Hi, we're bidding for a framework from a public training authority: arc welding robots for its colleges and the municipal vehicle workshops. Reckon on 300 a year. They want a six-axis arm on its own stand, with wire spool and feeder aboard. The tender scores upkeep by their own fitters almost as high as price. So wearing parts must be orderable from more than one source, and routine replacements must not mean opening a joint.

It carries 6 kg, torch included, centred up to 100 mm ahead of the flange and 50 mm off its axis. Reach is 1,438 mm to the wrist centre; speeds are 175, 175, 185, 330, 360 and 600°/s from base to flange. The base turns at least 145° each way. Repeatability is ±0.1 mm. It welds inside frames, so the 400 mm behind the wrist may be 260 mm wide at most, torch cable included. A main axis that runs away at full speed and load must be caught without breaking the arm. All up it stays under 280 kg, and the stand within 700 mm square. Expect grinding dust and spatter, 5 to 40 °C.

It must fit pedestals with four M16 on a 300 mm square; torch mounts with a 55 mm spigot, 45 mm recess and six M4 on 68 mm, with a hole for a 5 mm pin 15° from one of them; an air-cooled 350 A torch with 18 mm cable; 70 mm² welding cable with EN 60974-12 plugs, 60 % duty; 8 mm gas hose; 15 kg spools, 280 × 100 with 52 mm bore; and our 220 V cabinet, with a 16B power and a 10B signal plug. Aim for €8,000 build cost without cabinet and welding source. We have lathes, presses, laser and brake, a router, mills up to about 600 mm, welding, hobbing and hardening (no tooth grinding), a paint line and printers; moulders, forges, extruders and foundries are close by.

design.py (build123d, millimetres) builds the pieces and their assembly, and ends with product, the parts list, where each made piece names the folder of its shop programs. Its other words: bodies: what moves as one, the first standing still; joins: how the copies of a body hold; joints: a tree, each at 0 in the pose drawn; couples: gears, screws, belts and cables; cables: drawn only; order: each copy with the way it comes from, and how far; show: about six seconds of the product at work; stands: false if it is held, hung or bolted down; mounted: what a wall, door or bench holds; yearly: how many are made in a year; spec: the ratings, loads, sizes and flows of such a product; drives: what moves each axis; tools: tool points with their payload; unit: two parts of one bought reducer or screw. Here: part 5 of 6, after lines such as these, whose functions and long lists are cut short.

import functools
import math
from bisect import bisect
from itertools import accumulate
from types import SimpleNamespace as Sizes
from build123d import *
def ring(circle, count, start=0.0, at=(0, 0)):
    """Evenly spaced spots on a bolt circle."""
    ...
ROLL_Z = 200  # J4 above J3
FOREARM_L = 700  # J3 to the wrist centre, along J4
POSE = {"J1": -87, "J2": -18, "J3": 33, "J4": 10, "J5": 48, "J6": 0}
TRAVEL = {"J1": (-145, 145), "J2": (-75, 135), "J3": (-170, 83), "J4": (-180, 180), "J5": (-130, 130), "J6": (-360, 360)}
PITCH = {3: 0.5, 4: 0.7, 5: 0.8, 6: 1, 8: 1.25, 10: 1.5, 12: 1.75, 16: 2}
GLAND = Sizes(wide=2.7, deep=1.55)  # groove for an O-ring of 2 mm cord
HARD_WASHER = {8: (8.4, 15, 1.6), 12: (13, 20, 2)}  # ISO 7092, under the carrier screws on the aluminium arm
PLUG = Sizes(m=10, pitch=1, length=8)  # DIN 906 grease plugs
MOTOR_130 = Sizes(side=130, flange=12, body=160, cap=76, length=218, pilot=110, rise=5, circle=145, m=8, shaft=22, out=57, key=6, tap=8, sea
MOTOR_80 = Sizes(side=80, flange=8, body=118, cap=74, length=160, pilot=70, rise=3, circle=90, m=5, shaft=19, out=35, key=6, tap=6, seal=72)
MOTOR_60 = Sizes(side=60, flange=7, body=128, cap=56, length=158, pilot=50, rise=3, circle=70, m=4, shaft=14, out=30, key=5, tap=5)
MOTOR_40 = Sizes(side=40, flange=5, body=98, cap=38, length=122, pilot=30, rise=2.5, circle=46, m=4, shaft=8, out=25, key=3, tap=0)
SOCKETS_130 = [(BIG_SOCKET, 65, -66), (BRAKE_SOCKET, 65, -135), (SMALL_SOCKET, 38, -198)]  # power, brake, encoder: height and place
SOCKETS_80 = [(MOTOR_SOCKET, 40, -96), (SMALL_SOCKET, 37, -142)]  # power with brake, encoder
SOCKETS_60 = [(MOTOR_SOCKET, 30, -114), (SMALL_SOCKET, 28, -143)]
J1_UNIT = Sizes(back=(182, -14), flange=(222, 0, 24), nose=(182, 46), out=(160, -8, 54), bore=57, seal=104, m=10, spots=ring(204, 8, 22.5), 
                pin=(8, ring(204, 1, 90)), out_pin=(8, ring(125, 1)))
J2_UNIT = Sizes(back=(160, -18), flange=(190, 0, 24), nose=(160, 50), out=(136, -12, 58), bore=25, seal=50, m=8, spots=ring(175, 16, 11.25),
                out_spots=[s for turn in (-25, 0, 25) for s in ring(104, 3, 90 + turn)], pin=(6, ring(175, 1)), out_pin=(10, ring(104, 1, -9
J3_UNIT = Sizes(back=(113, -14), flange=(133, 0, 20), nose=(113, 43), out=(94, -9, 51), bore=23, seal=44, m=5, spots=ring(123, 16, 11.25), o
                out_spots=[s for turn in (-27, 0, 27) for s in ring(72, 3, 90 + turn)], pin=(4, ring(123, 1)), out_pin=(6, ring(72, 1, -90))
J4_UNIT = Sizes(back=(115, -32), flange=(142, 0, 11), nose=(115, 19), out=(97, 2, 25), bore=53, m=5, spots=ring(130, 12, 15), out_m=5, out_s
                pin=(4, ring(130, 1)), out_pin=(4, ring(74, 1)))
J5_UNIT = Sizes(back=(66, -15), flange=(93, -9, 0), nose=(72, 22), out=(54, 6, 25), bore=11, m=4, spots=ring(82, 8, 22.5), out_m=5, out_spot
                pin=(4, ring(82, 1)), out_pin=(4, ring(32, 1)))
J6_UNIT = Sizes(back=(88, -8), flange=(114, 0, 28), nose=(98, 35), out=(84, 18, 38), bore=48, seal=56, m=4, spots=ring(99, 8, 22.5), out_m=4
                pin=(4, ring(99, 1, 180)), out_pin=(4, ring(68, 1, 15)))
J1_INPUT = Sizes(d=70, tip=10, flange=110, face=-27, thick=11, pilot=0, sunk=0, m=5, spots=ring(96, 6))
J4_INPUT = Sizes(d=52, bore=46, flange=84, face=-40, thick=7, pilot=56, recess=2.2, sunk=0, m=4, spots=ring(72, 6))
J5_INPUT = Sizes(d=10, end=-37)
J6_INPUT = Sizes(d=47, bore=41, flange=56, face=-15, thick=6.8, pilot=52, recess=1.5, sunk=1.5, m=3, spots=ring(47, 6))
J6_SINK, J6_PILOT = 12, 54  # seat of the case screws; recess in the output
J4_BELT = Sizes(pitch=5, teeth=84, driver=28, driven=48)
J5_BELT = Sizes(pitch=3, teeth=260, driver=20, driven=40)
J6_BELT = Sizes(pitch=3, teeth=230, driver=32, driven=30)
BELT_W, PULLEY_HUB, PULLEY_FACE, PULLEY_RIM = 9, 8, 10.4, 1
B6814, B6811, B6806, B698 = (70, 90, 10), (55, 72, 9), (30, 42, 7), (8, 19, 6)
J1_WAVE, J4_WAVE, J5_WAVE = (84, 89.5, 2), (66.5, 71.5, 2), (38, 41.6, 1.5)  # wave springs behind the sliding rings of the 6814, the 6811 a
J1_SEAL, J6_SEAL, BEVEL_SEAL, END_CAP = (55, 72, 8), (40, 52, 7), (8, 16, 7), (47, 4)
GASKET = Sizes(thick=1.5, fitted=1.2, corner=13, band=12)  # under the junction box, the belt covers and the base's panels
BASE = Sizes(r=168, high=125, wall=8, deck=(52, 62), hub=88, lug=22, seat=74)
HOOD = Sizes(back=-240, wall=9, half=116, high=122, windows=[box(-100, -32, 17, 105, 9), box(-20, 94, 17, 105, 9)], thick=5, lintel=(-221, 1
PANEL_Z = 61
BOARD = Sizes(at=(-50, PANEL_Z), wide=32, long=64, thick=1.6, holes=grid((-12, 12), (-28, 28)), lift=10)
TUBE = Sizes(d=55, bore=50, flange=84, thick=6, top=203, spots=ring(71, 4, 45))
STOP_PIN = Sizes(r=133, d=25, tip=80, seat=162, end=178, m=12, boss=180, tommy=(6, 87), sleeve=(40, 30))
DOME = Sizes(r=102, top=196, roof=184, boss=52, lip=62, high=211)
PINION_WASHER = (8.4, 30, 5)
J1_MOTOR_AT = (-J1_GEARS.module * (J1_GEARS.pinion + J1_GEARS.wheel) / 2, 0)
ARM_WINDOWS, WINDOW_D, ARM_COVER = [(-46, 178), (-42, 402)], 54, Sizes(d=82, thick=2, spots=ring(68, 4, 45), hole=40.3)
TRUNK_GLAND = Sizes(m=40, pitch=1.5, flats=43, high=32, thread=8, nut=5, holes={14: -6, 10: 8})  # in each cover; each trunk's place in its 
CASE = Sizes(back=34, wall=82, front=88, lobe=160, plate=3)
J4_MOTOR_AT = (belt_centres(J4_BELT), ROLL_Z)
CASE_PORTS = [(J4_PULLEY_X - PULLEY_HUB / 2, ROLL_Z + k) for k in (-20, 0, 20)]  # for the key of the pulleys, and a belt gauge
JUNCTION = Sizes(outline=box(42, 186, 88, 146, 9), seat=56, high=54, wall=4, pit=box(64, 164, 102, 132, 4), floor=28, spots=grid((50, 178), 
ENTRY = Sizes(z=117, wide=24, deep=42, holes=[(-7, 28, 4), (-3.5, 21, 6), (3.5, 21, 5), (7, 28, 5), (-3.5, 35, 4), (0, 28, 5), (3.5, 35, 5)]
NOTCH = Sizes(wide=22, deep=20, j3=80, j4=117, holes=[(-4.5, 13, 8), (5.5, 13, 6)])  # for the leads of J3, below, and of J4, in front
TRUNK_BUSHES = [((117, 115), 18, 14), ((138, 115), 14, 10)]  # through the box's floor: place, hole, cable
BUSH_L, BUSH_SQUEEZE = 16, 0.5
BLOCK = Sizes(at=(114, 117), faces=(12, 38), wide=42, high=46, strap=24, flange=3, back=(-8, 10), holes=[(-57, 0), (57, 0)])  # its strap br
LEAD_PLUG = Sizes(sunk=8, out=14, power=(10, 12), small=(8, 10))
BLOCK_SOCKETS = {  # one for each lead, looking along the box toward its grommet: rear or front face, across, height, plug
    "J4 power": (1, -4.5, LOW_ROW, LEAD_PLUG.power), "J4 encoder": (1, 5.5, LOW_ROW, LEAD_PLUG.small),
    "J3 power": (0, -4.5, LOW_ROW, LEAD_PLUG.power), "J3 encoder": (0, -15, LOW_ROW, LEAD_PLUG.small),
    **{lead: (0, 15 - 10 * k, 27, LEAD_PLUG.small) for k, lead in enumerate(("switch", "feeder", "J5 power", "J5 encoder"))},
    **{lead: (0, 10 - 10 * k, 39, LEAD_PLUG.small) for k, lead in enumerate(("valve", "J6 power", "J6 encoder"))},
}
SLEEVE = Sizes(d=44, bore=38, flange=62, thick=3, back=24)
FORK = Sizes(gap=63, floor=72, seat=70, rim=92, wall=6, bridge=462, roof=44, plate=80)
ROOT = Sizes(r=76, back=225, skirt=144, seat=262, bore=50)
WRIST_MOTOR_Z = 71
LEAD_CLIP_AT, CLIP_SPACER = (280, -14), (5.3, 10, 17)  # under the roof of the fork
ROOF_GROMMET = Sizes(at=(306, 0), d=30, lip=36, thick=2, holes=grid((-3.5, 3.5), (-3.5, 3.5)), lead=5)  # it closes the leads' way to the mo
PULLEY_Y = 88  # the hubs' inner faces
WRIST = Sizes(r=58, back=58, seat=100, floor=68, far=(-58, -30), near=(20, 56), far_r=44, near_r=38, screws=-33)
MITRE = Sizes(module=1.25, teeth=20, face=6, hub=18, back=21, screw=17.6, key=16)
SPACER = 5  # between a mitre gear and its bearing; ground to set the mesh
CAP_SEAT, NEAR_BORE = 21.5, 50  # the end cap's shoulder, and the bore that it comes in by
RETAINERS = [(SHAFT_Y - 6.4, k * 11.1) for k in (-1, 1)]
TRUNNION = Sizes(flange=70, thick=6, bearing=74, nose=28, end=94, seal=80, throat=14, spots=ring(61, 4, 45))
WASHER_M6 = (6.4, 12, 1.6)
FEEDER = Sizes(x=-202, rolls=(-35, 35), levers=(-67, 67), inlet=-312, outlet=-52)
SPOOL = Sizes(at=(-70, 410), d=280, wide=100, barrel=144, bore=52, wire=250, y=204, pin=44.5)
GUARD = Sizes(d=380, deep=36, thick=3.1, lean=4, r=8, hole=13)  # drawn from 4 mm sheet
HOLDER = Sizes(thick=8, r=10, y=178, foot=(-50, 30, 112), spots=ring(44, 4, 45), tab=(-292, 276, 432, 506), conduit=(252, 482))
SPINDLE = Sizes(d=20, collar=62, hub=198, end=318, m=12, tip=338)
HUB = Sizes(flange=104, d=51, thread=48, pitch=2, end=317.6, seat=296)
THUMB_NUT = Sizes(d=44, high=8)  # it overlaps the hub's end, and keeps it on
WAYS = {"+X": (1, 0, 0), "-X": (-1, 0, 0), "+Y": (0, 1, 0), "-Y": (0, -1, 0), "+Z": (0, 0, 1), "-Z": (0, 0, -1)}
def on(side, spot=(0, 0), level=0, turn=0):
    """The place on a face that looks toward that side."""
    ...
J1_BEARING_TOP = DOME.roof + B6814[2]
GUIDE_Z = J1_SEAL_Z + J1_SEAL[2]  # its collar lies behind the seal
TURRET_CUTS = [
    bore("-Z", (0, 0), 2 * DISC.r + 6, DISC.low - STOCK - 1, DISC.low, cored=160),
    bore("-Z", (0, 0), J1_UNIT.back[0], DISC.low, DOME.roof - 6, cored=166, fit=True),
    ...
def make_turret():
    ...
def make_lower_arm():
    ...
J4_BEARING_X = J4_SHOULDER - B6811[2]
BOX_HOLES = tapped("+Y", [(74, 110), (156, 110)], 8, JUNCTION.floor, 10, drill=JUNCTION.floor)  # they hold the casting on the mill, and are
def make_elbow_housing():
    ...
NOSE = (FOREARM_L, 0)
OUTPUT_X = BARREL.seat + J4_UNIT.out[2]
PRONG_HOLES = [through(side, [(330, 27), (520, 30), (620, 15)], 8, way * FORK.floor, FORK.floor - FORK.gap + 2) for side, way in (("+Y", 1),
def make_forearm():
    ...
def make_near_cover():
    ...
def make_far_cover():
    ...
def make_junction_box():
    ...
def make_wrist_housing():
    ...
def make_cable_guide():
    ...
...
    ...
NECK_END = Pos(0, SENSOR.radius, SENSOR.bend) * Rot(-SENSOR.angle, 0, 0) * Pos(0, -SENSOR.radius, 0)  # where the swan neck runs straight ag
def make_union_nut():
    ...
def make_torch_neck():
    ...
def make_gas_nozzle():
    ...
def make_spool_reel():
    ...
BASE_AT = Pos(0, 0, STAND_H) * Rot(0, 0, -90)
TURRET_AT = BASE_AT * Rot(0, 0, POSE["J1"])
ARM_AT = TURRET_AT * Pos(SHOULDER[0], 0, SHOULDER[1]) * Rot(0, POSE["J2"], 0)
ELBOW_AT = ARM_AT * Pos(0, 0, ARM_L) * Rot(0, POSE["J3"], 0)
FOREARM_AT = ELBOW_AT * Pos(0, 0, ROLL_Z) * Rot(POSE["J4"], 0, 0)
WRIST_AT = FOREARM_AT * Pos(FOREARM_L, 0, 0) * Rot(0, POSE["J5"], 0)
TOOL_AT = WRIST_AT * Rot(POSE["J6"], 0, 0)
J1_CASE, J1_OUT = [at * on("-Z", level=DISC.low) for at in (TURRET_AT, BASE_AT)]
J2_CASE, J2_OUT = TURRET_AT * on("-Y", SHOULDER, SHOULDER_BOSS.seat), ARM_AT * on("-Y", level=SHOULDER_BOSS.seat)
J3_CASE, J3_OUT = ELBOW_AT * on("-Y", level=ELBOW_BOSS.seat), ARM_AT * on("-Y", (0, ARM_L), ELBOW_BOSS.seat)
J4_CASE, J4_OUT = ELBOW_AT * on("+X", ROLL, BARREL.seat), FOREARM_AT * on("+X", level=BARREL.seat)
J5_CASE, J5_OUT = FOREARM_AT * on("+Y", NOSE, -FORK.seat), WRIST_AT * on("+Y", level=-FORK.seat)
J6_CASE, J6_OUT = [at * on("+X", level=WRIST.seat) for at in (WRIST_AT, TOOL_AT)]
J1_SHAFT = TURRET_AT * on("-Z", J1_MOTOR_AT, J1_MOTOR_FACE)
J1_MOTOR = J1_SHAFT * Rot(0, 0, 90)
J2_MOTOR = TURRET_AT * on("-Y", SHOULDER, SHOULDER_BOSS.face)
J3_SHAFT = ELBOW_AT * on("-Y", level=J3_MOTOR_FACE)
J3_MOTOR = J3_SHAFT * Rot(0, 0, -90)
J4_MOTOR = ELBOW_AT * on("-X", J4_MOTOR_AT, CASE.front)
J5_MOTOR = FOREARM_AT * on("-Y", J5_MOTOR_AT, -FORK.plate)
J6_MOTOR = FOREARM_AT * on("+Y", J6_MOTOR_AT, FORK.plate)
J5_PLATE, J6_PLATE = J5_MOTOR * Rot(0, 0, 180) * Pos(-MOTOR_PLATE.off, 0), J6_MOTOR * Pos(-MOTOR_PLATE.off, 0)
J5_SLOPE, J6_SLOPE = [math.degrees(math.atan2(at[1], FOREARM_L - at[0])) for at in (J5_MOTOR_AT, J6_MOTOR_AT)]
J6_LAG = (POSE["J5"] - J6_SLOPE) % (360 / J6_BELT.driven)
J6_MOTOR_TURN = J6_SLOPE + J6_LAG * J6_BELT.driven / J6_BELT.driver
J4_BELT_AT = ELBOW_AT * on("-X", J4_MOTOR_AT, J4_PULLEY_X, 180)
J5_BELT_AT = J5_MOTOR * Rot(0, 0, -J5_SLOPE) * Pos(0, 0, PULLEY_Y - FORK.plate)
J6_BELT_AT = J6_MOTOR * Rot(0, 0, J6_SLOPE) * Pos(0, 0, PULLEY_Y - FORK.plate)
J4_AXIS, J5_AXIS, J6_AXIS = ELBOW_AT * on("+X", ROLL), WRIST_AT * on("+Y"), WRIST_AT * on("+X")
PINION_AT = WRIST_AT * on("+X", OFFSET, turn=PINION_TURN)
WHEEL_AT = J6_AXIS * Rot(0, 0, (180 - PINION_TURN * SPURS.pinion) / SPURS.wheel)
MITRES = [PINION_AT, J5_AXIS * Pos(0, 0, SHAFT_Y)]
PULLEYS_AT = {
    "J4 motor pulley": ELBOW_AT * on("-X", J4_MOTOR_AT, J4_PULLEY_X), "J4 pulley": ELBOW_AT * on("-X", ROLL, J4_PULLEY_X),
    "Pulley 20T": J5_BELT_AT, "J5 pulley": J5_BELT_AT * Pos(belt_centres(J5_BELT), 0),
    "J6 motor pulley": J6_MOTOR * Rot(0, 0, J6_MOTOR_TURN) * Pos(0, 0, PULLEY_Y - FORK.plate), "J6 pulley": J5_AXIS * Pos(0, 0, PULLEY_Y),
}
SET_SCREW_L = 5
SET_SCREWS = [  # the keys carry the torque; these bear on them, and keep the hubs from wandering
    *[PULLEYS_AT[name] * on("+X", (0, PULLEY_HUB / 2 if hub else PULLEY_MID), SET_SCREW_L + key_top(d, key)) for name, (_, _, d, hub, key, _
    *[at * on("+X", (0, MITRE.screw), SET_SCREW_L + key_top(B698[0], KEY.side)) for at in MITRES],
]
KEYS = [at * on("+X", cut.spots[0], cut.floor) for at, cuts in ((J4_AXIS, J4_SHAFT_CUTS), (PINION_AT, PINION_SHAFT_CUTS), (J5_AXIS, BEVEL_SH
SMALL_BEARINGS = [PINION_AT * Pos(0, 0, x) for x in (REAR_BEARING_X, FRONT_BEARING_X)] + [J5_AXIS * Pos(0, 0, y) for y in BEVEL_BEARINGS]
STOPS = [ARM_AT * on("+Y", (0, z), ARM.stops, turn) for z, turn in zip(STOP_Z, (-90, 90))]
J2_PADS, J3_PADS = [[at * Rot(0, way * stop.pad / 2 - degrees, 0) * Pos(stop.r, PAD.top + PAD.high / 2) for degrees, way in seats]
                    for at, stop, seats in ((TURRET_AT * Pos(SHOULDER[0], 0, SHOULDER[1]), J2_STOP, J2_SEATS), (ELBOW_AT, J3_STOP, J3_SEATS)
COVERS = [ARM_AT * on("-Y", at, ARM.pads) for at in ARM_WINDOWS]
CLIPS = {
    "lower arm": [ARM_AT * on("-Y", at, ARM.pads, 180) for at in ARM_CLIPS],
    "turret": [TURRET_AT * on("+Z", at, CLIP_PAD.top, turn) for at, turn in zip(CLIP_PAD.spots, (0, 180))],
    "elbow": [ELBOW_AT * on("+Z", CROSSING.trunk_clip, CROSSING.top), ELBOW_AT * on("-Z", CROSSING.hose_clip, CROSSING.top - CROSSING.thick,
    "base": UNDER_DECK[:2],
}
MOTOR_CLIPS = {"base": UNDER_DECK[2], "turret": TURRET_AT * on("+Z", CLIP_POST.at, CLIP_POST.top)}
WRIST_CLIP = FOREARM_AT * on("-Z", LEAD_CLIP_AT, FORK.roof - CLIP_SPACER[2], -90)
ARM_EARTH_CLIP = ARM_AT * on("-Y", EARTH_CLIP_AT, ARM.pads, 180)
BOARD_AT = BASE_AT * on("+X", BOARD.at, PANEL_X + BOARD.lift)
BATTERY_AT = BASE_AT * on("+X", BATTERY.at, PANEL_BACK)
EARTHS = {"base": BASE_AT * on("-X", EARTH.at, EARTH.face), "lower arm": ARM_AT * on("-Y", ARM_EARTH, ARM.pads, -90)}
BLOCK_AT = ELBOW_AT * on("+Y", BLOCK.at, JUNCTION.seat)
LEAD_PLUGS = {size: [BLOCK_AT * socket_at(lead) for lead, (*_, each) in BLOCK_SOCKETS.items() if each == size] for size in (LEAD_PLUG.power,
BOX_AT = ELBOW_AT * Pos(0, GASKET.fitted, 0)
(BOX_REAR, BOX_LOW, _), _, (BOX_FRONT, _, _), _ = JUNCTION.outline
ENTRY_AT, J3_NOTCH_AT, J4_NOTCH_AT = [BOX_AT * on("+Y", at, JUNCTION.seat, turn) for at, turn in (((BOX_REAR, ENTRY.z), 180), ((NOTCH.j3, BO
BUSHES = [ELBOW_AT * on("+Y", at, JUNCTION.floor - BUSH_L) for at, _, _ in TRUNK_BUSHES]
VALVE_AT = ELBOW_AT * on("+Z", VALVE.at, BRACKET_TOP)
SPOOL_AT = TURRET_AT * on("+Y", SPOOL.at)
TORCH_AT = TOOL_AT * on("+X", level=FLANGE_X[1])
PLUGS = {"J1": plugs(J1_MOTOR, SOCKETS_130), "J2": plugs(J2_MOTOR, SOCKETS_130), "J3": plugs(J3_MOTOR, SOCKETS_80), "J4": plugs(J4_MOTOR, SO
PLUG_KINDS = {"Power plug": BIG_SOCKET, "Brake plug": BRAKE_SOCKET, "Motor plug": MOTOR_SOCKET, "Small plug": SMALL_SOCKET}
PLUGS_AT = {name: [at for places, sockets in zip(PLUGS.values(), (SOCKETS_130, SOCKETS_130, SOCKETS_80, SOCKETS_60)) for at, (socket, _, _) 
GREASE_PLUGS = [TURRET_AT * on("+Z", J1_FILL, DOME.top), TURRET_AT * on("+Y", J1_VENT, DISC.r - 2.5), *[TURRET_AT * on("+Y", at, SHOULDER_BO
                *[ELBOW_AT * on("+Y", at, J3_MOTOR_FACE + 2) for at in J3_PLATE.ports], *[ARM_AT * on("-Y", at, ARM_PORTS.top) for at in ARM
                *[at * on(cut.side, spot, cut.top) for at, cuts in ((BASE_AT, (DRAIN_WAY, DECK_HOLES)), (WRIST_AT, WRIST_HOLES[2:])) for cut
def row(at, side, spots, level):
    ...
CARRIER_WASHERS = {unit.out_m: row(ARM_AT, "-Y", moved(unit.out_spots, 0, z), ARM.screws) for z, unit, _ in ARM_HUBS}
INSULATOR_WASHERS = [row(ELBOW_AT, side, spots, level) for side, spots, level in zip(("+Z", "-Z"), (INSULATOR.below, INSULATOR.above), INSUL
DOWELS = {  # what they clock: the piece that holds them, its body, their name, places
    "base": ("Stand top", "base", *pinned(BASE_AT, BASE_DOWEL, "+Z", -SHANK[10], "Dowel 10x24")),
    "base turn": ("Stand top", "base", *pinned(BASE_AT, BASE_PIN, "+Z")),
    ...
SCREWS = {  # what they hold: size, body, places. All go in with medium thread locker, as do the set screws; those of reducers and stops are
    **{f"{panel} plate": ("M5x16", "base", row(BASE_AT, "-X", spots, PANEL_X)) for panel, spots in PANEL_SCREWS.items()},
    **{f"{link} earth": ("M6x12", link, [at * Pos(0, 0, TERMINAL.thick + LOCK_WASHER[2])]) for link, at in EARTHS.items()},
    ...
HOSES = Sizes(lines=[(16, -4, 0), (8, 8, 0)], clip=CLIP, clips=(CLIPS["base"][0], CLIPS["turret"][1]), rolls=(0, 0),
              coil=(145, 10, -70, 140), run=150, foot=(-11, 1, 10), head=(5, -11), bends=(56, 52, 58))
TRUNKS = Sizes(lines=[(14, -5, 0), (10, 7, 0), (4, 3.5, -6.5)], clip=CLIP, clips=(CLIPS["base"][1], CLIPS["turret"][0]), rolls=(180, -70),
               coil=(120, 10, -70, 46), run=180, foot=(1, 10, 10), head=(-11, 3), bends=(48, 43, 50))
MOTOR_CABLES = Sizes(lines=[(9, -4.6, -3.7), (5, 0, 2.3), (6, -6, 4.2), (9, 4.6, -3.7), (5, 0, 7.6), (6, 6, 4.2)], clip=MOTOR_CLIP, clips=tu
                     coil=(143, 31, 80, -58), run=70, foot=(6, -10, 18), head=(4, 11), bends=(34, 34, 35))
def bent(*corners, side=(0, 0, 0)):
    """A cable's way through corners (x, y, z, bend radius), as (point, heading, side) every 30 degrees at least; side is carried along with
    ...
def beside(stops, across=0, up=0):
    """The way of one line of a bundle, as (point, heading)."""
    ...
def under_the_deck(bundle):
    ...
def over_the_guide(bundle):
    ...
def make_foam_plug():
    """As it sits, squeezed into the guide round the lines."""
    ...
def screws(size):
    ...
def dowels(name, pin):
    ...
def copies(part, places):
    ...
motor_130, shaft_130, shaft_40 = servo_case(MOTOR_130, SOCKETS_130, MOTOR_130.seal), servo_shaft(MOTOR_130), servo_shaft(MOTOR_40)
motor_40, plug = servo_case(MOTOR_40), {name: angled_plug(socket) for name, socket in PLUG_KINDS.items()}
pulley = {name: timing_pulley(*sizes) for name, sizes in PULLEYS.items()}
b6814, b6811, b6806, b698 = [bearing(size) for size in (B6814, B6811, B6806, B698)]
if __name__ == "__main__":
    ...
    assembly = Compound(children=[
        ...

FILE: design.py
        *copies(tube(3, 4.2, BOARD.lift), row(BOARD_AT, "+Z", BOARD.holes, -BOARD.lift)),  # Standoff
        BOARD_AT * make_battery_board(),  # Battery board-1
        BATTERY_AT * make_battery_pack(),  # Battery pack-1
        TURRET_AT * make_turret(),  # Turret-1
        TURRET_AT * make_tray_cover(),  # Tray cover-1
        J1_CASE * reducer_case(J1_UNIT, J1_INPUT.d + 0.1, seal=True),  # J1 reducer case-1
        J1_OUT * reducer_output(J1_UNIT, [(J1_INPUT.d + 0.1, J1_UNIT.out[1], J1_INPUT.tip + 0.1)], seal=True),  # J1 reducer carrier-1
        J1_CASE * hollow_input(J1_INPUT, J1_UNIT.bore, J1_INPUT.tip),  # J1 reducer input-1
        TURRET_AT * make_centre_gear(),  # Centre gear-1
        TURRET_AT * Pos(0, 0, DOME.roof) * b6814[0],  # Bearing 6814 inner-1
        TURRET_AT * Pos(0, 0, DOME.roof) * b6814[1],  # Bearing 6814 outer-1
        TURRET_AT * Pos(0, 0, J1_BEARING_TOP) * tube(*J1_WAVE),  # J1 wave spring-1
        TURRET_AT * on("-Z", level=GUIDE_Z) * lip_seal(J1_SEAL),  # J1 lip seal-1
        TURRET_AT * make_cable_guide(),  # Cable guide-1
        TURRET_AT * Pos(0, 0, GUIDE_Z + 1) * make_foam_plug(),  # Foam plug-1
        TURRET_AT * Pos(STOP_PIN.r, 0) * make_stop_pin(),  # Stop pin-1
        TURRET_AT * Pos(STOP_PIN.r, 0, STOP_PIN.tip + 1) * tube(STOP_PIN.d - 1, *STOP_PIN.sleeve),  # Stop sleeve-1
        *copies(motor_130, [J1_MOTOR, J2_MOTOR]),  # Main motor
        *copies(shaft_130, [J1_SHAFT, J2_MOTOR]),  # Main motor shaft
        TURRET_AT * Pos(*J1_MOTOR_AT) * make_j1_pinion(),  # J1 pinion-1
        TURRET_AT * on("-Z", J1_MOTOR_AT, PINION_Z[0]) * tube(*PINION_WASHER),  # Pinion washer-1
        J2_CASE * reducer_case(J2_UNIT, MOTOR_130.shaft + 16.1, seal=True),  # J2 reducer case-1
        J2_OUT * reducer_output(J2_UNIT, [(MOTOR_130.shaft + 17, J2_UNIT.out[1], 17)], seal=True),  # J2 reducer carrier-1
        J2_CASE * input_gear(J2_UNIT, MOTOR_130, J2_MOTOR_LEVEL),  # J2 reducer input-1
        ARM_AT * make_lower_arm(),  # Lower arm-1
        *copies(tube(*HARD_WASHER[12]), CARRIER_WASHERS[12]),  # Washer M12
        *copies(tube(*HARD_WASHER[8]), CARRIER_WASHERS[8]),  # Washer M8
        *copies(make_arm_cover(), COVERS),  # Arm cover
        *copies(make_trunk_gland(), [at * Pos(0, 0, ARM_COVER.thick) for at in COVERS]),  # Trunk gland
        *copies(lock_nut(TRUNK_GLAND.m, TRUNK_GLAND.flats, TRUNK_GLAND.nut), [at * on("-Z") for at in COVERS]),  # Gland nut
        ARM_EARTH_CLIP * loop_clamp(EARTH_CLIP),  # Earth clip-1
        *copies(loop_clamp(CLIP), [at for places in CLIPS.values() for at in places]),  # Hose clip
        *copies(loop_clamp(MOTOR_CLIP), MOTOR_CLIPS.values()),  # Motor clip
        WRIST_CLIP * loop_clamp(LEAD_CLIP),  # Lead clip-1
        WRIST_CLIP * on("-Z") * tube(*CLIP_SPACER),  # Clip spacer-1
        FOREARM_AT * on("+Z", ROOF_GROMMET.at, FORK.roof) * make_roof_grommet(),  # Roof grommet-1
        STOPS[1] * make_stop_block(),  # Stop block-1
        STOPS[0] * make_white_stop_block(),  # White stop block-1
        *copies(make_thick_stop_pad(), J2_PADS),  # Thick stop pad
        *copies(make_stop_pad(), J3_PADS),  # Stop pad
        ELBOW_AT * make_elbow_housing(),  # Elbow housing-1
        ELBOW_AT * make_harness_bracket(),  # Harness bracket-1
        J3_CASE * reducer_case(J3_UNIT, J3_UNIT.bore - 0.9, seal=True),  # J3 reducer case-1
        J3_OUT * reducer_output(J3_UNIT, seal=True),  # J3 reducer carrier-1
        J3_CASE * input_gear(J3_UNIT, MOTOR_80, J3_MOTOR_LEVEL),  # J3 reducer input-1
        ELBOW_AT * on("+Y") * make_j3_motor_plate(),  # J3 motor plate-1
        J3_MOTOR * servo_case(MOTOR_80, SOCKETS_80, MOTOR_80.seal),  # J3 motor-1
        J3_SHAFT * servo_shaft(MOTOR_80),  # J3 motor shaft-1
        J4_CASE * reducer_case(J4_UNIT, J4_INPUT.d + 0.1),  # J4 reducer case-1
        J4_OUT * reducer_output(J4_UNIT),  # J4 reducer output-1
        J4_CASE * hollow_input(J4_INPUT, J4_INPUT.bore, J4_UNIT.out[2] - 1),  # J4 reducer input-1
        J4_AXIS * make_j4_shaft(),  # J4 shaft-1
        J4_AXIS * Pos(0, 0, J4_BEARING_X) * b6811[0],  # Bearing 6811 inner-1
        J4_AXIS * Pos(0, 0, J4_BEARING_X) * b6811[1],  # Bearing 6811 outer-1
        J4_AXIS * Pos(0, 0, J4_BEARING_X - J4_WAVE[2]) * tube(*J4_WAVE),  # J4 wave spring-1
        J4_MOTOR * servo_case(MOTOR_60, SOCKETS_60),  # J4 motor-1
        J4_MOTOR * servo_shaft(MOTOR_60),  # J4 motor shaft-1
        ELBOW_AT * on("-X", J4_MOTOR_AT, CASE.wall) * make_j4_nut_plate(),  # J4 nut plate-1
        J4_BELT_AT * timing_belt(J4_BELT),  # J4 belt-1
        ELBOW_AT * make_rear_plate(),  # Rear plate-1
        *copies(headless(8, 8, 4), row(ELBOW_AT, "+Y", CASE_PORTS, CASE.lobe) + row(ELBOW_AT, "+Y", BOX_HOLES.spots, BOX_HOLES.top)),  # Port screw
        *copies(headless(8, 8, 4), [at for cut in PRONG_HOLES for at in row(FOREARM_AT, cut.side, cut.spots, cut.top)]),  # Port screw
        BLOCK_AT * make_plug_block(),  # Plug block-1
        *copies(lead_plug(*LEAD_PLUG.power), LEAD_PLUGS[LEAD_PLUG.power]),  # Large lead plug
        *copies(lead_plug(*LEAD_PLUG.small), LEAD_PLUGS[LEAD_PLUG.small]),  # Lead plug
        BUSHES[0] * trunk_bush(*TRUNK_BUSHES[0][1:]),  # Power bush-1
        BUSHES[1] * trunk_bush(*TRUNK_BUSHES[1][1:]),  # Signal bush-1
        ELBOW_AT * make_box_gasket(),  # Box gasket-1
        ENTRY_AT * split_grommet(ENTRY),  # Entry grommet-1
        *copies(split_grommet(NOTCH), [J3_NOTCH_AT, J4_NOTCH_AT]),  # Lead grommet
        BOX_AT * make_junction_box(),  # Junction box-1
        FOREARM_AT * make_forearm(),  # Forearm-1
        FOREARM_AT * on("+X") * make_guide_sleeve(),  # Guide sleeve-1
        *copies(make_cover_gasket(), [FOREARM_AT * Pos(0, y) for y in (FORK.rim, -FORK.rim - GASKET.thick)]),  # Cover gasket
        FOREARM_AT * Pos(0, GASKET.fitted) * make_near_cover(),  # Near cover-1
        FOREARM_AT * Pos(0, -GASKET.fitted) * make_far_cover(),  # Far cover-1
        *copies(make_wrist_motor_plate(), [J5_PLATE, J6_PLATE]),  # Wrist motor plate
        J5_MOTOR * motor_40,  # J5 motor-1
        J5_MOTOR * Rot(0, 0, -J5_SLOPE) * shaft_40,  # J5 motor shaft-1
        J6_MOTOR * motor_40,  # J6 motor-1
        J6_MOTOR * Rot(0, 0, J6_MOTOR_TURN) * shaft_40,  # J6 motor shaft-1
        J5_BELT_AT * timing_belt(J5_BELT),  # J5 belt-1
        J6_BELT_AT * timing_belt(J6_BELT, J6_LAG),  # J6 belt-1
        PULLEYS_AT["J4 motor pulley"] * pulley["J4 motor pulley"],  # J4 motor pulley-1
        PULLEYS_AT["J4 pulley"] * pulley["J4 pulley"],  # J4 pulley-1
        PULLEYS_AT["Pulley 20T"] * pulley["Pulley 20T"],  # Pulley 20T-1
        PULLEYS_AT["J5 pulley"] * pulley["J5 pulley"],  # J5 pulley-1
        PULLEYS_AT["J6 motor pulley"] * pulley["J6 motor pulley"],  # J6 motor pulley-1
        PULLEYS_AT["J6 pulley"] * pulley["J6 pulley"],  # J6 pulley-1
        *copies(make_key(), KEYS),  # Key
        *copies(headless(4, SET_SCREW_L, 2), SET_SCREWS),  # Set screw
        J5_CASE * reducer_case(J5_UNIT, J5_INPUT.d + 0.1),  # J5 reducer case-1
        J5_OUT * reducer_output(J5_UNIT),  # J5 reducer output-1
        J5_CASE * Rot(0, 0, J5_SLOPE) * make_j5_reducer_input(),  # J5 reducer input-1
        FOREARM_AT * on("+Y", NOSE) * make_bearing_holder(),  # Bearing holder-1
        J5_AXIS * Pos(0, 0, TRUNNION.bearing) * b6806[0],  # Bearing 6806 inner-1
        J5_AXIS * Pos(0, 0, TRUNNION.bearing) * b6806[1],  # Bearing 6806 outer-1
        J5_AXIS * Pos(0, 0, HOLDER_LIP - J5_WAVE[2]) * tube(*J5_WAVE),  # J5 wave spring-1
        WRIST_AT * make_wrist_housing(),  # Wrist housing-1
        J5_AXIS * make_trunnion(),  # Trunnion-1
        J5_AXIS * make_bevel_shaft(),  # Bevel shaft-1
        J5_AXIS * on("-Z", level=TRUNNION.seal) * lip_seal(BEVEL_SEAL),  # Bevel lip seal-1
        PINION_AT * make_pinion_shaft(),  # Pinion shaft-1
        *copies(make_mitre_gear(), MITRES),  # Mitre gear
        *copies(tube(8.1, 11, SPACER), [at * Pos(0, 0, MITRE.back) for at in MITRES]),  # Shaft spacer
        J5_AXIS * Pos(0, 0, TRUNNION.end) * tube(8.1, 11, PULLEY_Y + PULLEY_HUB - TRUNNION.end),  # Pulley spacer-1
        *copies(b698[0], SMALL_BEARINGS),  # Bearing 698 inner
        *copies(b698[1], SMALL_BEARINGS),  # Bearing 698 outer
        PINION_AT * make_bearing_spacer(),  # Bearing spacer-1
        *copies(tube(3.2, 9, 0.8), row(WRIST_AT, "+X", RETAINERS, WRIST.floor)),  # Retaining washer
        J5_AXIS * Pos(0, 0, CAP_SEAT) * make_end_cap(),  # End cap-1
        J6_AXIS * Pos(0, 0, WRIST.floor - J6_SEAL[2]) * lip_seal(J6_SEAL),  # J6 lip seal-1
        WHEEL_AT * make_wrist_gear(),  # Wrist gear-1
        J6_CASE * reducer_case(J6_UNIT, J6_INPUT.d + 0.1, sink=J6_SINK),  # J6 reducer case-1
        J6_OUT * reducer_output(J6_UNIT, [(J6_PILOT, J6_UNIT.out[2] - 2.2, J6_UNIT.out[2])], seal=True),  # J6 reducer output-1
        WHEEL_AT * Pos(0, 0, WRIST.seat) * hollow_input(J6_INPUT, J6_INPUT.bore, J6_UNIT.out[2] - 4),  # J6 reducer input-1
        TOOL_AT * on("+X") * make_tool_flange(),  # Tool flange-1
        *copies(plug["Power plug"], PLUGS_AT["Power plug"]),  # Power plug
        *copies(plug["Brake plug"], PLUGS_AT["Brake plug"]),  # Brake plug
        *copies(plug["Motor plug"], PLUGS_AT["Motor plug"]),  # Motor plug
        *copies(plug["Small plug"], PLUGS_AT["Small plug"]),  # Small plug
        *copies(headless(PLUG.m, PLUG.length, 5), GREASE_PLUGS),  # Grease plug

        J1_CASE * Pos(0, 0, J1_UNIT.back[1] / 2) * o_ring(unit_seal(J1_UNIT)[0]),  # J1 case ring-1
        J2_CASE * Pos(0, 0, J2_UNIT.back[1] / 2) * o_ring(unit_seal(J2_UNIT)[0]),  # J2 case ring-1
        J3_CASE * Pos(0, 0, J3_UNIT.back[1] / 2) * o_ring(unit_seal(J3_UNIT)[0]),  # J3 case ring-1
        J1_OUT * Pos(0, 0, J1_UNIT.out[2] + RING_SEAT) * o_ring(unit_seal(J1_UNIT)[1]),  # J1 carrier ring-1
        J2_OUT * Pos(0, 0, J2_UNIT.out[2] + RING_SEAT) * o_ring(unit_seal(J2_UNIT)[1]),  # J2 carrier ring-1
        J3_OUT * Pos(0, 0, J3_UNIT.out[2] + RING_SEAT) * o_ring(unit_seal(J3_UNIT)[1]),  # J3 carrier ring-1
        J6_OUT * Pos(0, 0, J6_UNIT.out[2] + RING_SEAT) * o_ring(J6_UNIT.seal),  # Flange ring-1
        *copies(o_ring(MOTOR_130.seal), [at * Pos(0, 0, RING_SEAT) for at in (J1_MOTOR, J2_MOTOR)]),  # Main motor ring
        J3_MOTOR * Pos(0, 0, RING_SEAT) * o_ring(MOTOR_80.seal),  # J3 motor ring-1
        ELBOW_AT * on("+Y", level=J3_GROOVE[1]) * o_ring(J3_GROOVE[0]),  # J3 plate ring-1
        BASE_AT * Pos(0, 0, BASE.deck[0] + GLAND.wide / 2) * o_ring(TUBE.d),  # Tube ring-1
        ELBOW_AT * make_feeder_bracket(),  # Feeder bracket-1
        ELBOW_AT * make_feeder_insulator(),  # Feeder insulator-1
        *copies(tube(*WASHER_M6), INSULATOR_WASHERS[0] + INSULATOR_WASHERS[1]),  # Washer M6
        ELBOW_AT * make_wire_feeder(),  # Wire feeder-1
        ELBOW_AT * make_feeder_outlet(),  # Feeder outlet-1
        *copies(make_feeder_knob(), row(ELBOW_AT, "+Y", [(FEEDER.x + u, FEED_Z) for u in FEEDER.rolls], 15)),  # Feeder knob
        *copies(make_feeder_tensioner(), row(ELBOW_AT, "+Z", [(FEEDER.x + u, 0) for u in FEEDER.levers], LEVER_SEAT)),  # Feeder tensioner
        VALVE_AT * make_gas_valve(),  # Gas valve-1
        VALVE_AT * make_gas_valve_coil(),  # Gas valve coil-1
        TORCH_AT * make_collision_sensor(),  # Collision sensor-1
        TORCH_AT * make_torch_neck(),  # Torch neck-1
        TORCH_AT * make_union_nut(),  # Union nut-1
        TORCH_AT * NECK_END * make_gas_nozzle(),  # Gas nozzle-1
        TURRET_AT * make_spool_bracket(),  # Spool bracket-1
        TURRET_AT * on("-X", HOLDER.conduit, TAB_X) * bulkhead(12, 22, 20, 34, 14),  # Conduit fitting-1
        TURRET_AT * on("+X", HOLDER.conduit, TAB_X + HOLDER.thick) * lock_nut(12, 17, 4),  # Inlet nut-1
        SPOOL_AT * Pos(0, 0, GUARD_Y) * make_spool_guard(),  # Spool guard-1
        SPOOL_AT * make_spool_spindle(),  # Spool spindle-1
        SPOOL_AT * Pos(0, 0, COLLAR_ENDS[1]) * make_friction_washer(),  # Friction washer-1
        SPOOL_AT * make_spool_hub(),  # Spool hub-1
        SPOOL_AT * on("-Z", (SPOOL.pin, 0), SPINDLE.hub) * make_pin_nut(),  # Pin nut-1
        SPOOL_AT * Pos(0, 0, HUB.seat) * tube(21, 37, 3),  # Thrust washer-1
        SPOOL_AT * Pos(0, 0, SPRING_Y) * make_drag_spring(),  # Drag spring-1
        *copies(make_thumb_nut(), [SPOOL_AT * Pos(0, 0, y) for y in (SPINDLE.end, GUARD_Y + GUARD.thick)]),  # Thumb nut
        SPOOL_AT * Pos(0, 0, SPOOL.y) * make_spool_reel(),  # Spool reel-1
        SPOOL_AT * Pos(0, 0, SPOOL.y + 5) * tube(SPOOL.barrel + 8, SPOOL.wire, SPOOL.wide - 10),  # Spool wire-1
        SPOOL_AT * make_hub_nut(),  # Hub nut-1
        *dowels("Diamond pin 4", diamond_pin(4)),  # Diamond pin 4
        *dowels("Diamond pin 6", diamond_pin(6)),  # Diamond pin 6
        *dowels("Diamond pin 8", diamond_pin(8)),  # Diamond pin 8
        *dowels("Diamond pin 10", diamond_pin(10)),  # Diamond pin 10
        *dowels("Dowel 10x24", dowel(10)),  # Dowel 10x24
        *screws("M3x6"),  # Screw M3x6
        *screws("M3x16"),  # Screw M3x16
        *screws("M4x8"),  # Screw M4x8
        *screws("M4x10"),  # Screw M4x10
        *screws("M4x12"),  # Screw M4x12
        *screws("M4x16"),  # Screw M4x16
        *screws("M4x20"),  # Screw M4x20
        *screws("M4x40"),  # Screw M4x40
        *screws("M5x8"),  # Screw M5x8
        *screws("M5x10"),  # Screw M5x10
        *screws("M5x12"),  # Screw M5x12
        *screws("M5x16"),  # Screw M5x16
        *screws("M5x20"),  # Screw M5x20
        *screws("M5x25"),  # Screw M5x25
        *screws("M5x30"),  # Screw M5x30
        *screws("M6x12"),  # Screw M6x12
        *screws("M6x16"),  # Screw M6x16
        *screws("M6x25"),  # Screw M6x25
        *screws("M8x20"),  # Screw M8x20
        *screws("M8x25"),  # Screw M8x25
        *screws("M8x30"),  # Screw M8x30
        *screws("M8x40"),  # Screw M8x40
        *screws("M10x20"),  # Screw M10x20
        *screws("M10x40"),  # Screw M10x40
        *screws("M12x35"),  # Screw M12x35
    ])


# ---- The product

WHITE, BLACK, STEEL = "white paint", "black paint", "bright steel"


def made(name, material, finish, **more):
    return {name: {"folder": name.lower().replace(" ", "_"), "material": material, "finish": finish, **more}}


def bought(name, what, material, finish, grams, **more):
    return {name: {"bought": what, "material": material, "finish": finish, "grams": grams, **more}}


def servo(name, what, motor, grams, sockets=()):
    return {**bought(name, what, "aluminium 6061", BLACK, round(0.9 * grams), threads=socket_threads(sockets)),
            **bought(f"{name} shaft", what, "alloy steel", STEEL, round(0.1 * grams), threads=threads_of(shaft_cuts(motor)))}


def reducer(axis, what, unit, output, finish, grams, sleeve=None):
    return {**bought(f"{axis} reducer case", what, "alloy steel", finish, grams[0]),
            **bought(f"{axis} reducer {output}", what, "alloy steel", STEEL, grams[1], threads=threads_of(output_cuts(unit))),
            **bought(f"{axis} reducer input", what, "alloy steel", STEEL, grams[2], threads=threads_of(input_cuts(sleeve)) if sleeve else [])}


def ball_bearing(number, size, grams):
    what = "ball bearing {}-2RS, {} x {} x {}".format(number, *size)
    return {**bought(f"Bearing {number} inner", what, "bearing steel", "ground steel", round(0.4 * grams, 1)), **bought(f"Bearing {number} outer", what, "bearing steel", "ground steel", round(0.6 * grams, 1))}


def male(m, pitch, start, end):
    return [thread(True, m, (0, 0, start), (0, 0, end), pitch)]


def female(m, pitch, start, end):
    return [thread(False, m, (0, 0, start), (0, 0, end), pitch)]


def plug_thread(socket):
    return female(socket.m, socket.pitch, 1, socket.high)


def named(name, *numbers):
    return [f"{name}-{n}" for n in numbers or (1,)]


def one(*names):
    return [f"{name}-1" for name in names]


def screw_names(key):
    size, before = SCREWS[key][0], list(SCREWS)[:list(SCREWS).index(key)]
    first = sum(len(SCREWS[k][2]) for k in before if SCREWS[k][0] == size) + 1
    return named(f"Screw {size}", *range(first, first + len(SCREWS[key][2])))


def dowel_names(key):
    name, before = DOWELS[key][2], list(DOWELS)[:list(DOWELS).index(key)]
    first = sum(len(DOWELS[k][3]) for k in before if DOWELS[k][2] == name) + 1
    return named(name, *range(first, first + len(DOWELS[key][3])))


def place(at, *p):
    return [round(v, 3) for v in (at * Pos(*p)).position]


def way(at, side="+Z"):
    return [round(v, 5) for v in ((at * Pos(*WAYS.get(side, side))).position - at.position).normalized()]


def hinge(name, link, moves, at, side="+Z", **more):
    limits = {"range": [end - POSE[name] for end in TRAVEL[name]]} if name in TRAVEL else {}
    return {"name": name, "type": "hinge", "on": link, "moves": moves, "at": place(at, 0, 0, 0), "axis": way(at, side), **limits, **more}


def first(names):
    return {"put": names}


def put(names, at, side, travel):
    return {"put": names, "from": way(at, side), "travel": travel}


def fix(key):
    size, _, places = SCREWS[key]
    return put(screw_names(key), places[0], "+Z", int(size.split("x")[1]) + 3)


def pin(key):
    return put(dowel_names(key), DOWELS[key][3][0], "+Z", 24)


def key_in(k):
    return put(named("Key", k), KEYS[k - 1], "+Z", 5)


def plug_on(name, *numbers):
    return [put(named(name, k), PLUGS_AT[name][k - 1], "+Z", PLUG_KINDS[name].high + 2) for k in numbers]


def stopper(*numbers):
    return [put(named("Grease plug", k), GREASE_PLUGS[k - 1], "+Z", 12) for k in numbers]


def earthing(k, link):
    return [put(named("Earth terminal", k) + named("Terminal sleeve", k), EARTHS[link], "+Z", 80), put(named("Lock washer", k), EARTHS[link], "+Z", 80), fix(f"{link} earth")]


def wound(name, how="wound"):
    return {"put": one(name), "in_place": how}


def group(name, *steps):
    return {"group": name, "steps": list(steps)}


def lock(k):
    return put(named("Set screw", k), SET_SCREWS[k - 1], "+Z", 9)


BLOCK_PLUGS = named("Large lead plug", 1, 2) + named("Lead plug", *range(1, 10))


def small_bearing(k):
    return named("Bearing 698 inner", k) + named("Bearing 698 outer", k)


def washers(m):
    return named(f"Washer M{m}", *range(1, len(CARRIER_WASHERS[m]) + 1))


LINKS = {"base": BASE_AT, "turret": TURRET_AT, "lower arm": ARM_AT, "elbow": ELBOW_AT, "forearm": FOREARM_AT, "wrist": WRIST_AT, "flange": TOOL_AT}


def along(link, *stops):
    """Points of a cable on a link, each (point, direction) in the link's frame."""
    return [[link, place(LINKS[link], *p), way(LINKS[link], d)] for p, d in stops]


def cable(d, *stretches, finish="black rubber"):
    return {"d": d, "finish": finish, "through": [p for stretch in stretches for p in stretch]}


def lane(degrees, r):
    """A cable's place in a bore."""
    return ring(2 * r, 1, degrees)[0]


def in_clip(link, at, size, spot, side):
    """A cable's place in a clip, across and up from the middle of its loop."""
    return [[link, place(at, size.reach + spot[0], 0, size.r + spot[1]), way(at, side)]]


def from_plate(connector, y, z):
    return along("base", ((HOOD.back + 13, connector.at[0] + y, PANEL_Z + z), "+X"))


def local(link, at, *p):
    """A point of a placed piece, in its link's frame."""
    return tuple((LINKS[link].inverse() * at * Pos(*p)).position)


def laid_to(link, d, *corners):
    """A single lead through corners, bent to a little over three diameters."""
    return along(link, *beside(bent(corners[0], *[(*c, 3.25 * d) for c in corners[1:-1]], corners[-1])))


def before_plug(link, at, socket, run):
    """The last corner of a lead, and its end in an angled plug."""
    high, reach = plug_top(socket)
    return [local(link, at, reach + x, 0, high) for x in (run, 0)]


def loop(link, stops, *spot):
    """One line of a bundle that hangs free, through (point, heading, side)."""
    planes = [Plane(p, z_dir=heading, x_dir=Vector(side).project_to_plane(Plane((0, 0, 0), z_dir=heading))) for p, heading, side in stops]
    return along(link, *beside([(each.origin, each.z_dir, each.x_dir) for each in planes], *spot))


def through_j1(bundle, k):
    below, above, spot = under_the_deck(bundle), over_the_guide(bundle), bundle.lines[k][1:]
    (foot, up, side), (head, _, top_side) = below[-1], [v.rotate(Axis.Z, POSE["J1"]) for v in above[0]]
    turn, roll = [Vector(a.X, a.Y).get_signed_angle(Vector(b.X, b.Y), up) for a, b in ((foot, head), (side, top_side))]
    twisted = [(foot.rotate(Axis.Z, turn * t) * (1 - t) + head.rotate(Axis.Z, turn * (t - 1)) * t, (head - foot).normalized(), side.rotate(Axis.Z, roll * t)) for t in (1 / 3, 2 / 3)]
    return along("base", *beside(below + twisted, *spot)) + along("turret", *beside(above, *spot))


def motor_cable(k, start, corners, run):
    """From the connector to a motor on the turret."""
    (d, *spot), at, (socket, _, _) = MOTOR_CABLES.lines[k], (PLUGS["J1"] + PLUGS["J2"])[k], SOCKETS_130[k % 3]
    x, y, z = beside(over_the_guide(MOTOR_CABLES), *spot)[-1][0]
    return cable(d, start, through_j1(MOTOR_CABLES, k), laid_to("turret", d, (x, y, z), (x, corners[0], z), *corners[1:], *before_plug("turret", at, socket, run))[1:])


# The loops that J2 and J3 draw out: place, heading, and the way from the thicker line to the thinner
TRUNK_LOOP = [((2, -204, 274), (0.6, -0.8, 0.1), (-0.6, -0.5, 0.45)), ((66, -246, 298), (0.85, -0.2, 0.5), (0, -1, 0.1)), ((116, -252, 380), (0.05, 0, 1), (0.45, -1, 0))]
HOSE_SLACK = [((38, -188, 273), (0.7, -0.7, 0.1), (-0.7, -0.7, 0)), ((92, -210, 294), (0.85, -0.05, 0.5), (0, -1, 0)), ((140, -208, 376), (0.05, 0.25, 1), (0.2, -1, 0))]
HOSE_LOOP = [((-84, -200, -30), (-0.5, 0, 0.85), (1, 0, 0)), ((-120, -205, 70), (0, 0, 1), (1, 0, 0)), ((-96, -211, 122), (0.75, -0.1, 0.65), (0.6, -0.4, -0.6)),
             ((-44, -228, 138), (0.55, -0.1, -0.1), (0, -0.7, -0.7)), ((56, -236, 99), (0.9, 0, -0.35), (0, -1, 0)), ((98, -217, 86), (0.7, 0.7, -0.1), (0.7, -0.7, 0))]


def trunk_to_arm(k, start):
    return start + through_j1(TRUNKS, k) + loop("turret", TRUNK_LOOP, *TRUNKS.lines[k][1:])


def trunk(k, start):
    """Through the lower arm, gripped by a gland at each window, in a loop outside its far face, over the harness bracket and through the floor of the junction box."""
    (x0, z0), (x1, z1), (d, shift, _), bush = *ARM_WINDOWS, TRUNKS.lines[k], BUSHES[k]
    inside = bent((x0, -246, z0 - 70), (x0, -246, z0, 56), (x0, -99, z0, 46), (x1, -99, z1, 46), (x1, -246, z1, 56), (x1, -252, z1 + 70), side=(1, 0, 0))
    return cable(d, trunk_to_arm(k, start), loop("lower arm", [((-38, -250, 50), (-0.1, 0, 1), (1, -0.7, 0))], shift), along("lower arm", *beside(inside[1:-1], TRUNK_GLAND.holes[d])),
                 along("elbow", ((-52 + shift, -268 - shift, 66), (0.3, 0, 1)), ((78 + shift, -256 - shift, 118), (0.9, 0.4, -0.1))), in_clip("elbow", CLIPS["elbow"][0], CLIP, (shift, 0), "+Y"),
                 [["elbow", place(bush, 0, 0, z), way(bush)] for z in (-50, JUNCTION.seat - BLOCK.back[1] - JUNCTION.floor + BUSH_L)])


def hose(k, *start):
    """The welding cable and the gas hose: up the far side of the arm, through its clips, in a loop behind the elbow, and under the harness bracket."""
    d, shift, _ = HOSES.lines[k]
    return (laid_to("base", d, *start)[:-1] + through_j1(HOSES, k) + loop("turret", HOSE_SLACK, shift) + loop("lower arm", [((-58, -182, 87), (-0.3, 0.5, 0.8), (0.7, -0.7, 0)), ((-88, -180, 170), (-0.1, -0.15, 1), (1, 0, 0))], shift)
            + [p for at in CLIPS["lower arm"] for p in in_clip("lower arm", at, CLIP, (-shift, 0), "-Y")] + along("lower arm", ((-90 + shift, -180, 420), (-0.05, -0.2, 1)))
            + loop("elbow", HOSE_LOOP, shift) + in_clip("elbow", CLIPS["elbow"][1], CLIP, (-shift, 0), "+Y"))


def out_of_the_box(lead, grommet=ENTRY_AT, hole=None):
    """From its plug, along the box and through its hole in the grommet that the plug looks at."""
    plug, hole = BLOCK_AT * socket_at(lead), hole or ENTRY_HOLES[lead]
    return [["elbow", place(plug, 0, 0, LEAD_PLUG.out), way(plug)], *[["elbow", place(grommet, x, *hole[:2]), way(grommet, "+X")] for x in (-JUNCTION.wall - 4, 3)]]


ENTRY_HOLES = dict(zip(list(BLOCK_SOCKETS)[4:], ENTRY.holes))


def outside(grommet, hole, run):
    return [local("elbow", grommet, x, *hole[:2]) for x in (3, run)]


def j3_lead(k, lead, run, plug_run):
    hole, plug = NOTCH.holes[k], local("elbow", BLOCK_AT * socket_at(lead), 0, 0, LEAD_PLUG.out)
    corner = outside(J3_NOTCH_AT, hole, run)[1]
    return cable(hole[2], laid_to("elbow", hole[2], plug, (*corner[:2], plug[2]), corner, *before_plug("elbow", PLUGS["J3"][k], SOCKETS_80[k][0], plug_run)))


def j4_lead(k, lead, run, plug_run, *swing):
    hole = NOTCH.holes[k]
    corners = [*outside(J4_NOTCH_AT, hole, run), *swing, *before_plug("elbow", PLUGS["J4"][k], SOCKETS_60[k][0], plug_run)]
    return cable(hole[2], out_of_the_box(lead, J4_NOTCH_AT, hole), laid_to("elbow", hole[2], *corners)[1:])


def rear_lead(lead, run, *corners):
    hole = ENTRY_HOLES[lead]
    return out_of_the_box(lead) + laid_to("elbow", hole[2], *outside(ENTRY_AT, hole, run), *corners)[1:]


def into_the_sleeve(lead, run, degrees):
    """It comes in on the box's side of the torch cable, and winds a quarter turn round it."""
    (y, z), (u, v) = lane(degrees - 90, 14), lane(degrees - 40, 14)
    return rear_lead(lead, run, *[(x, y, ROLL_Z + z) for x in (BOX_REAR - run, SLEEVE.back)]) + along("elbow", (((SLEEVE.back + OUTPUT_X) / 2, u, ROLL_Z + v), "+X"))


def wrist_lead(lead, run, degrees, spot, motor_at, outlet):
    """From the junction box, in at the back of the sleeve, in which it twists, through a clip and up through the grommet into the bridge."""
    (x, y, z), way_in = local("forearm", motor_at, -MOTOR_40.side / 2 - 3, *outlet), lane(degrees, 14)
    u, v = [at + math.copysign(ROOF_GROMMET.holes[-1][0], side) for at, side in zip(ROOF_GROMMET.at, spot[::-1])]
    held = local("forearm", WRIST_CLIP, LEAD_CLIP.reach + spot[0], 0, LEAD_CLIP.r + spot[1])
    high = max(z, WRIST_MOTOR_Z - 2)
    return cable(5, into_the_sleeve(lead, run, degrees), along("forearm", ((OUTPUT_X - 6, *way_in), "+X"), ((held[0] - 5, *held[1:]), "+X")), laid_to("forearm", 5, held, (u, v, held[2]), (u, v, high), (u, y, z), (x, y, z)))


TORCH_BOW = 30  # over the J4 axis: the slack that J5 takes up as it straightens


def to_the_torch(spot):
    """Through J4, in a bow between the prongs, and through the wrist."""
    return along("forearm", ((ROOT.seat, *spot), "+X"), ((FOREARM_L - 70, spot[0], spot[1] + TORCH_BOW), "+X")) + along("wrist", ((WRIST.back - 4, *spot), "+X")) + along("flange", ((FLANGE_X[1] + 40, *spot), "+X"))


TORCH_UNIT, VALVE_UNIT = "air-cooled 350 A robot welding torch, swan neck", "solenoid gas valve 24 V 6 W, 2/2, normally shut"
SPOOL_UNIT, TERMINAL_UNIT = "spool of 1.2 mm welding wire, 280 x 100, 15 kg", "crimp ring terminal M6, yellow, 4-6 mm2"
BRAKED = "with shaft seal, 24 V brake and 17-bit absolute encoder"
SOCKET_UNIT = "insulated panel socket EN 60974-12 for welding cable, 50 to 70 mm2, 13 mm pin, 400 A"
BLOCK_UNIT = "block of eleven coded harness sockets with their latching plugs, crimped at the back, 600 V 20 A"
RINGS = {**{f"{axis} {seat} ring": unit_seal(unit)[k] for axis, unit in (("J1", J1_UNIT), ("J2", J2_UNIT), ("J3", J3_UNIT)) for k, seat in enumerate(("case", "carrier"))},
         "Main motor ring": MOTOR_130.seal, "J3 motor ring": MOTOR_80.seal, "J3 plate ring": J3_GROOVE[0], "Tube ring": TUBE.d, "Flange ring": J6_UNIT.seal}

PIECES = {
    **made("Stand top", "mild steel S235", BLACK), **made("Stand leg", "mild steel S235", BLACK), **made("Stand foot", "mild steel S235", BLACK), **made("Stand lid", "mild steel S235", BLACK),
    **made("Short rail", "mild steel S235", BLACK), **made("Long rail", "mild steel S235", BLACK),
    # The iron is EN-GJS-450-10; the four aluminium links are heat treated to T6 at the foundry, before they are machined
    **made("Base", "ductile iron", BLACK), **made("Turret", "ductile iron", WHITE, threads=threads_of(TURRET_CUTS)), **made("Lower arm", "aluminium A356", WHITE),
    **made("Elbow housing", "aluminium A356", WHITE), **made("Forearm", "aluminium A356", WHITE), **made("Wrist housing", "aluminium A356", WHITE),
    **made("Near cover", "aluminium A356", BLACK), **made("Far cover", "aluminium A356", BLACK), **made("Junction box", "aluminium A356", BLACK),
    **made("Cable tube", "steel C45", "blackened steel"), **made("J3 motor plate", "steel C45", "blackened steel"), **made("J4 shaft", "steel C45", "blackened steel"),
    **made("Trunnion", "steel C45", "blackened steel"), **made("Bearing holder", "steel C45", "blackened steel"), **made("Bevel shaft", "steel C45", STEEL),
    **made("Bearing spacer", "steel C45", "blackened steel"), **made("Tool flange", "steel C45", "blackened steel"),
    **made("Stop block", "steel C45", BLACK), **made("White stop block", "steel C45", WHITE),
    **made("Stop pin", "mild steel S235", "blackened steel", threads=male(STOP_PIN.m, PITCH[STOP_PIN.m], STOP_PIN.end, STOP_PIN.seat + RELIEF.wide)),
    # The teeth are hobbed and case-hardened but not ground, as there is no tooth grinder; the backlash allows for it
    **made("J1 pinion", "case-hardening steel 16MnCr5", STEEL), **made("Centre gear", "case-hardening steel 16MnCr5", STEEL),
    **made("Pinion shaft", "case-hardening steel 16MnCr5", STEEL), **made("Wrist gear", "case-hardening steel 16MnCr5", STEEL),
    **made("Guide sleeve", "acetal (POM)", "light grey plastic"), **made("Feeder insulator", "phenolic laminate", "black plastic"),
    **made("Tube liner", "acetal (POM)", "light grey plastic"), **made("Cable guide", "acetal (POM)", "light grey plastic"),
    **made("Connector plate", "mild steel S235", BLACK), **made("Battery plate", "mild steel S235", BLACK),
    **made("Arm cover", "mild steel S235", WHITE), **made("Tray cover", "mild steel S235", BLACK), **made("Rear plate", "mild steel S235", "dark grey paint"),
    **made("J4 nut plate", "mild steel S235", "zinc steel"), **made("Wrist motor plate", "mild steel S235", "zinc steel"),
    **made("Feeder bracket", "mild steel S235", BLACK), **made("Spool bracket", "mild steel S235", BLACK), **made("Harness bracket", "mild steel S235", BLACK),
    **made("Stop pad", "rubber PU", "black rubber"), **made("Thick stop pad", "rubber PU", "black rubber"),  # 95 Shore A
    **made("Box gasket", "rubber", "black rubber"), **made("Panel gasket", "rubber", "black rubber"), **made("Cover gasket", "rubber", "black rubber"),
    **made("Battery board", "FR4", "green plastic"),
    **made("Spool spindle", "steel C45", "blackened steel", threads=male(SPINDLE.m, PITCH[SPINDLE.m], SPINDLE.tip, SPINDLE.end + RELIEF.wide)),
    **made("Thumb nut", "aluminium 6061-T6", "aluminium", threads=female(SPINDLE.m, PITCH[SPINDLE.m], THUMB_NUT.high, 0)), **made("Drag spring", "spring steel", "spring steel"),
    **made("Friction washer", "cork", "cork"), **made("Spool guard", "PETG", "clear"),
    **made("Spool hub", "acetal (POM)", "black plastic", threads=male(HUB.thread, HUB.pitch, HUB.end, HUB_THREAD[0] + 4)),
    **made("Hub nut", "acetal (POM)", "black plastic", threads=female(HUB.thread, HUB.pitch, SPOOL_END + NUT.high, SPOOL_END)),
    **servo("Main motor", f"AC servo motor 1.8 kW, 130 frame, 6 N m at 3000 rpm, 4000 rpm at most, {BRAKED}", MOTOR_130, 8200, SOCKETS_130),
    **servo("J3 motor", f"AC servo motor 750 W, 80 frame, 2.39 N m, 5000 rpm at most, {BRAKED}", MOTOR_80, 3300, SOCKETS_80),
    **servo("J4 motor", f"AC servo motor 400 W, 60 frame, 1.27 N m, 5000 rpm at most, {BRAKED}", MOTOR_60, 1700, SOCKETS_60),
    **{name: piece for axis in ("J5", "J6") for name, piece in servo(f"{axis} motor", f"AC servo motor 150 W, 40 frame, 0.48 N m, 7000 rpm at most, {BRAKED}", MOTOR_40, 800).items()},
    # The reducers are drawn as case, output and input with their mounting faces; gears, main bearing and output seal are inside
    **reducer("J1", "cycloidal reducer, hollow two-stage 50C, 32.54 to 1, 490 N m", J1_UNIT, "carrier", "grey steel", (6000, 7600, 1000), J1_INPUT),
    **reducer("J2", "cycloidal reducer, two-stage 60, 121 to 1, 600 N m, with input gear", J2_UNIT, "carrier", WHITE, (3700, 5200, 400)),
    **reducer("J3", "cycloidal reducer, two-stage 25N, 107.66 to 1, 245 N m, with input gear", J3_UNIT, "carrier", WHITE, (1500, 2300, 300)),
    **reducer("J4", "strain wave reducer, large-bore hollow unit 32, 50 to 1, 76 N m, bore 46", J4_UNIT, "output", "grey steel", (2100, 750, 400), J4_INPUT),
    **reducer("J5", "strain wave reducer, shaft input unit 20, 50 to 1, 25 N m", J5_UNIT, "output", "grey steel", (700, 270, 30)),
    **reducer("J6", "strain wave reducer, large-bore hollow unit 25, 30 to 1, 15 N m, bore 41", J6_UNIT, "output", "blackened steel", (850, 300, 150), J6_INPUT),
    **ball_bearing(6814, B6814, 140), **ball_bearing(6811, B6811, 83), **ball_bearing(6806, B6806, 26), **ball_bearing(698, B698, 7),
    **{name: {"bought": f"timing pulley HTD {p}M, {teeth} teeth, 9 mm belt, bore {d}, keyway {key}", "material": "aluminium 6061", "finish": "aluminium", "threads": threads_of(pulley_cuts(p, teeth, d, hub))}
       for name, (p, teeth, d, hub, key, _) in PULLEYS.items()},
    **bought("Key", "parallel key DIN6885 A, 3 x 3 x 8", "steel", STEEL, 0.5),
    **bought("J1 wave spring", "wave spring washer for a 90 bearing seat, 4 free, 200 N at 2", "spring steel", "spring steel", 6),
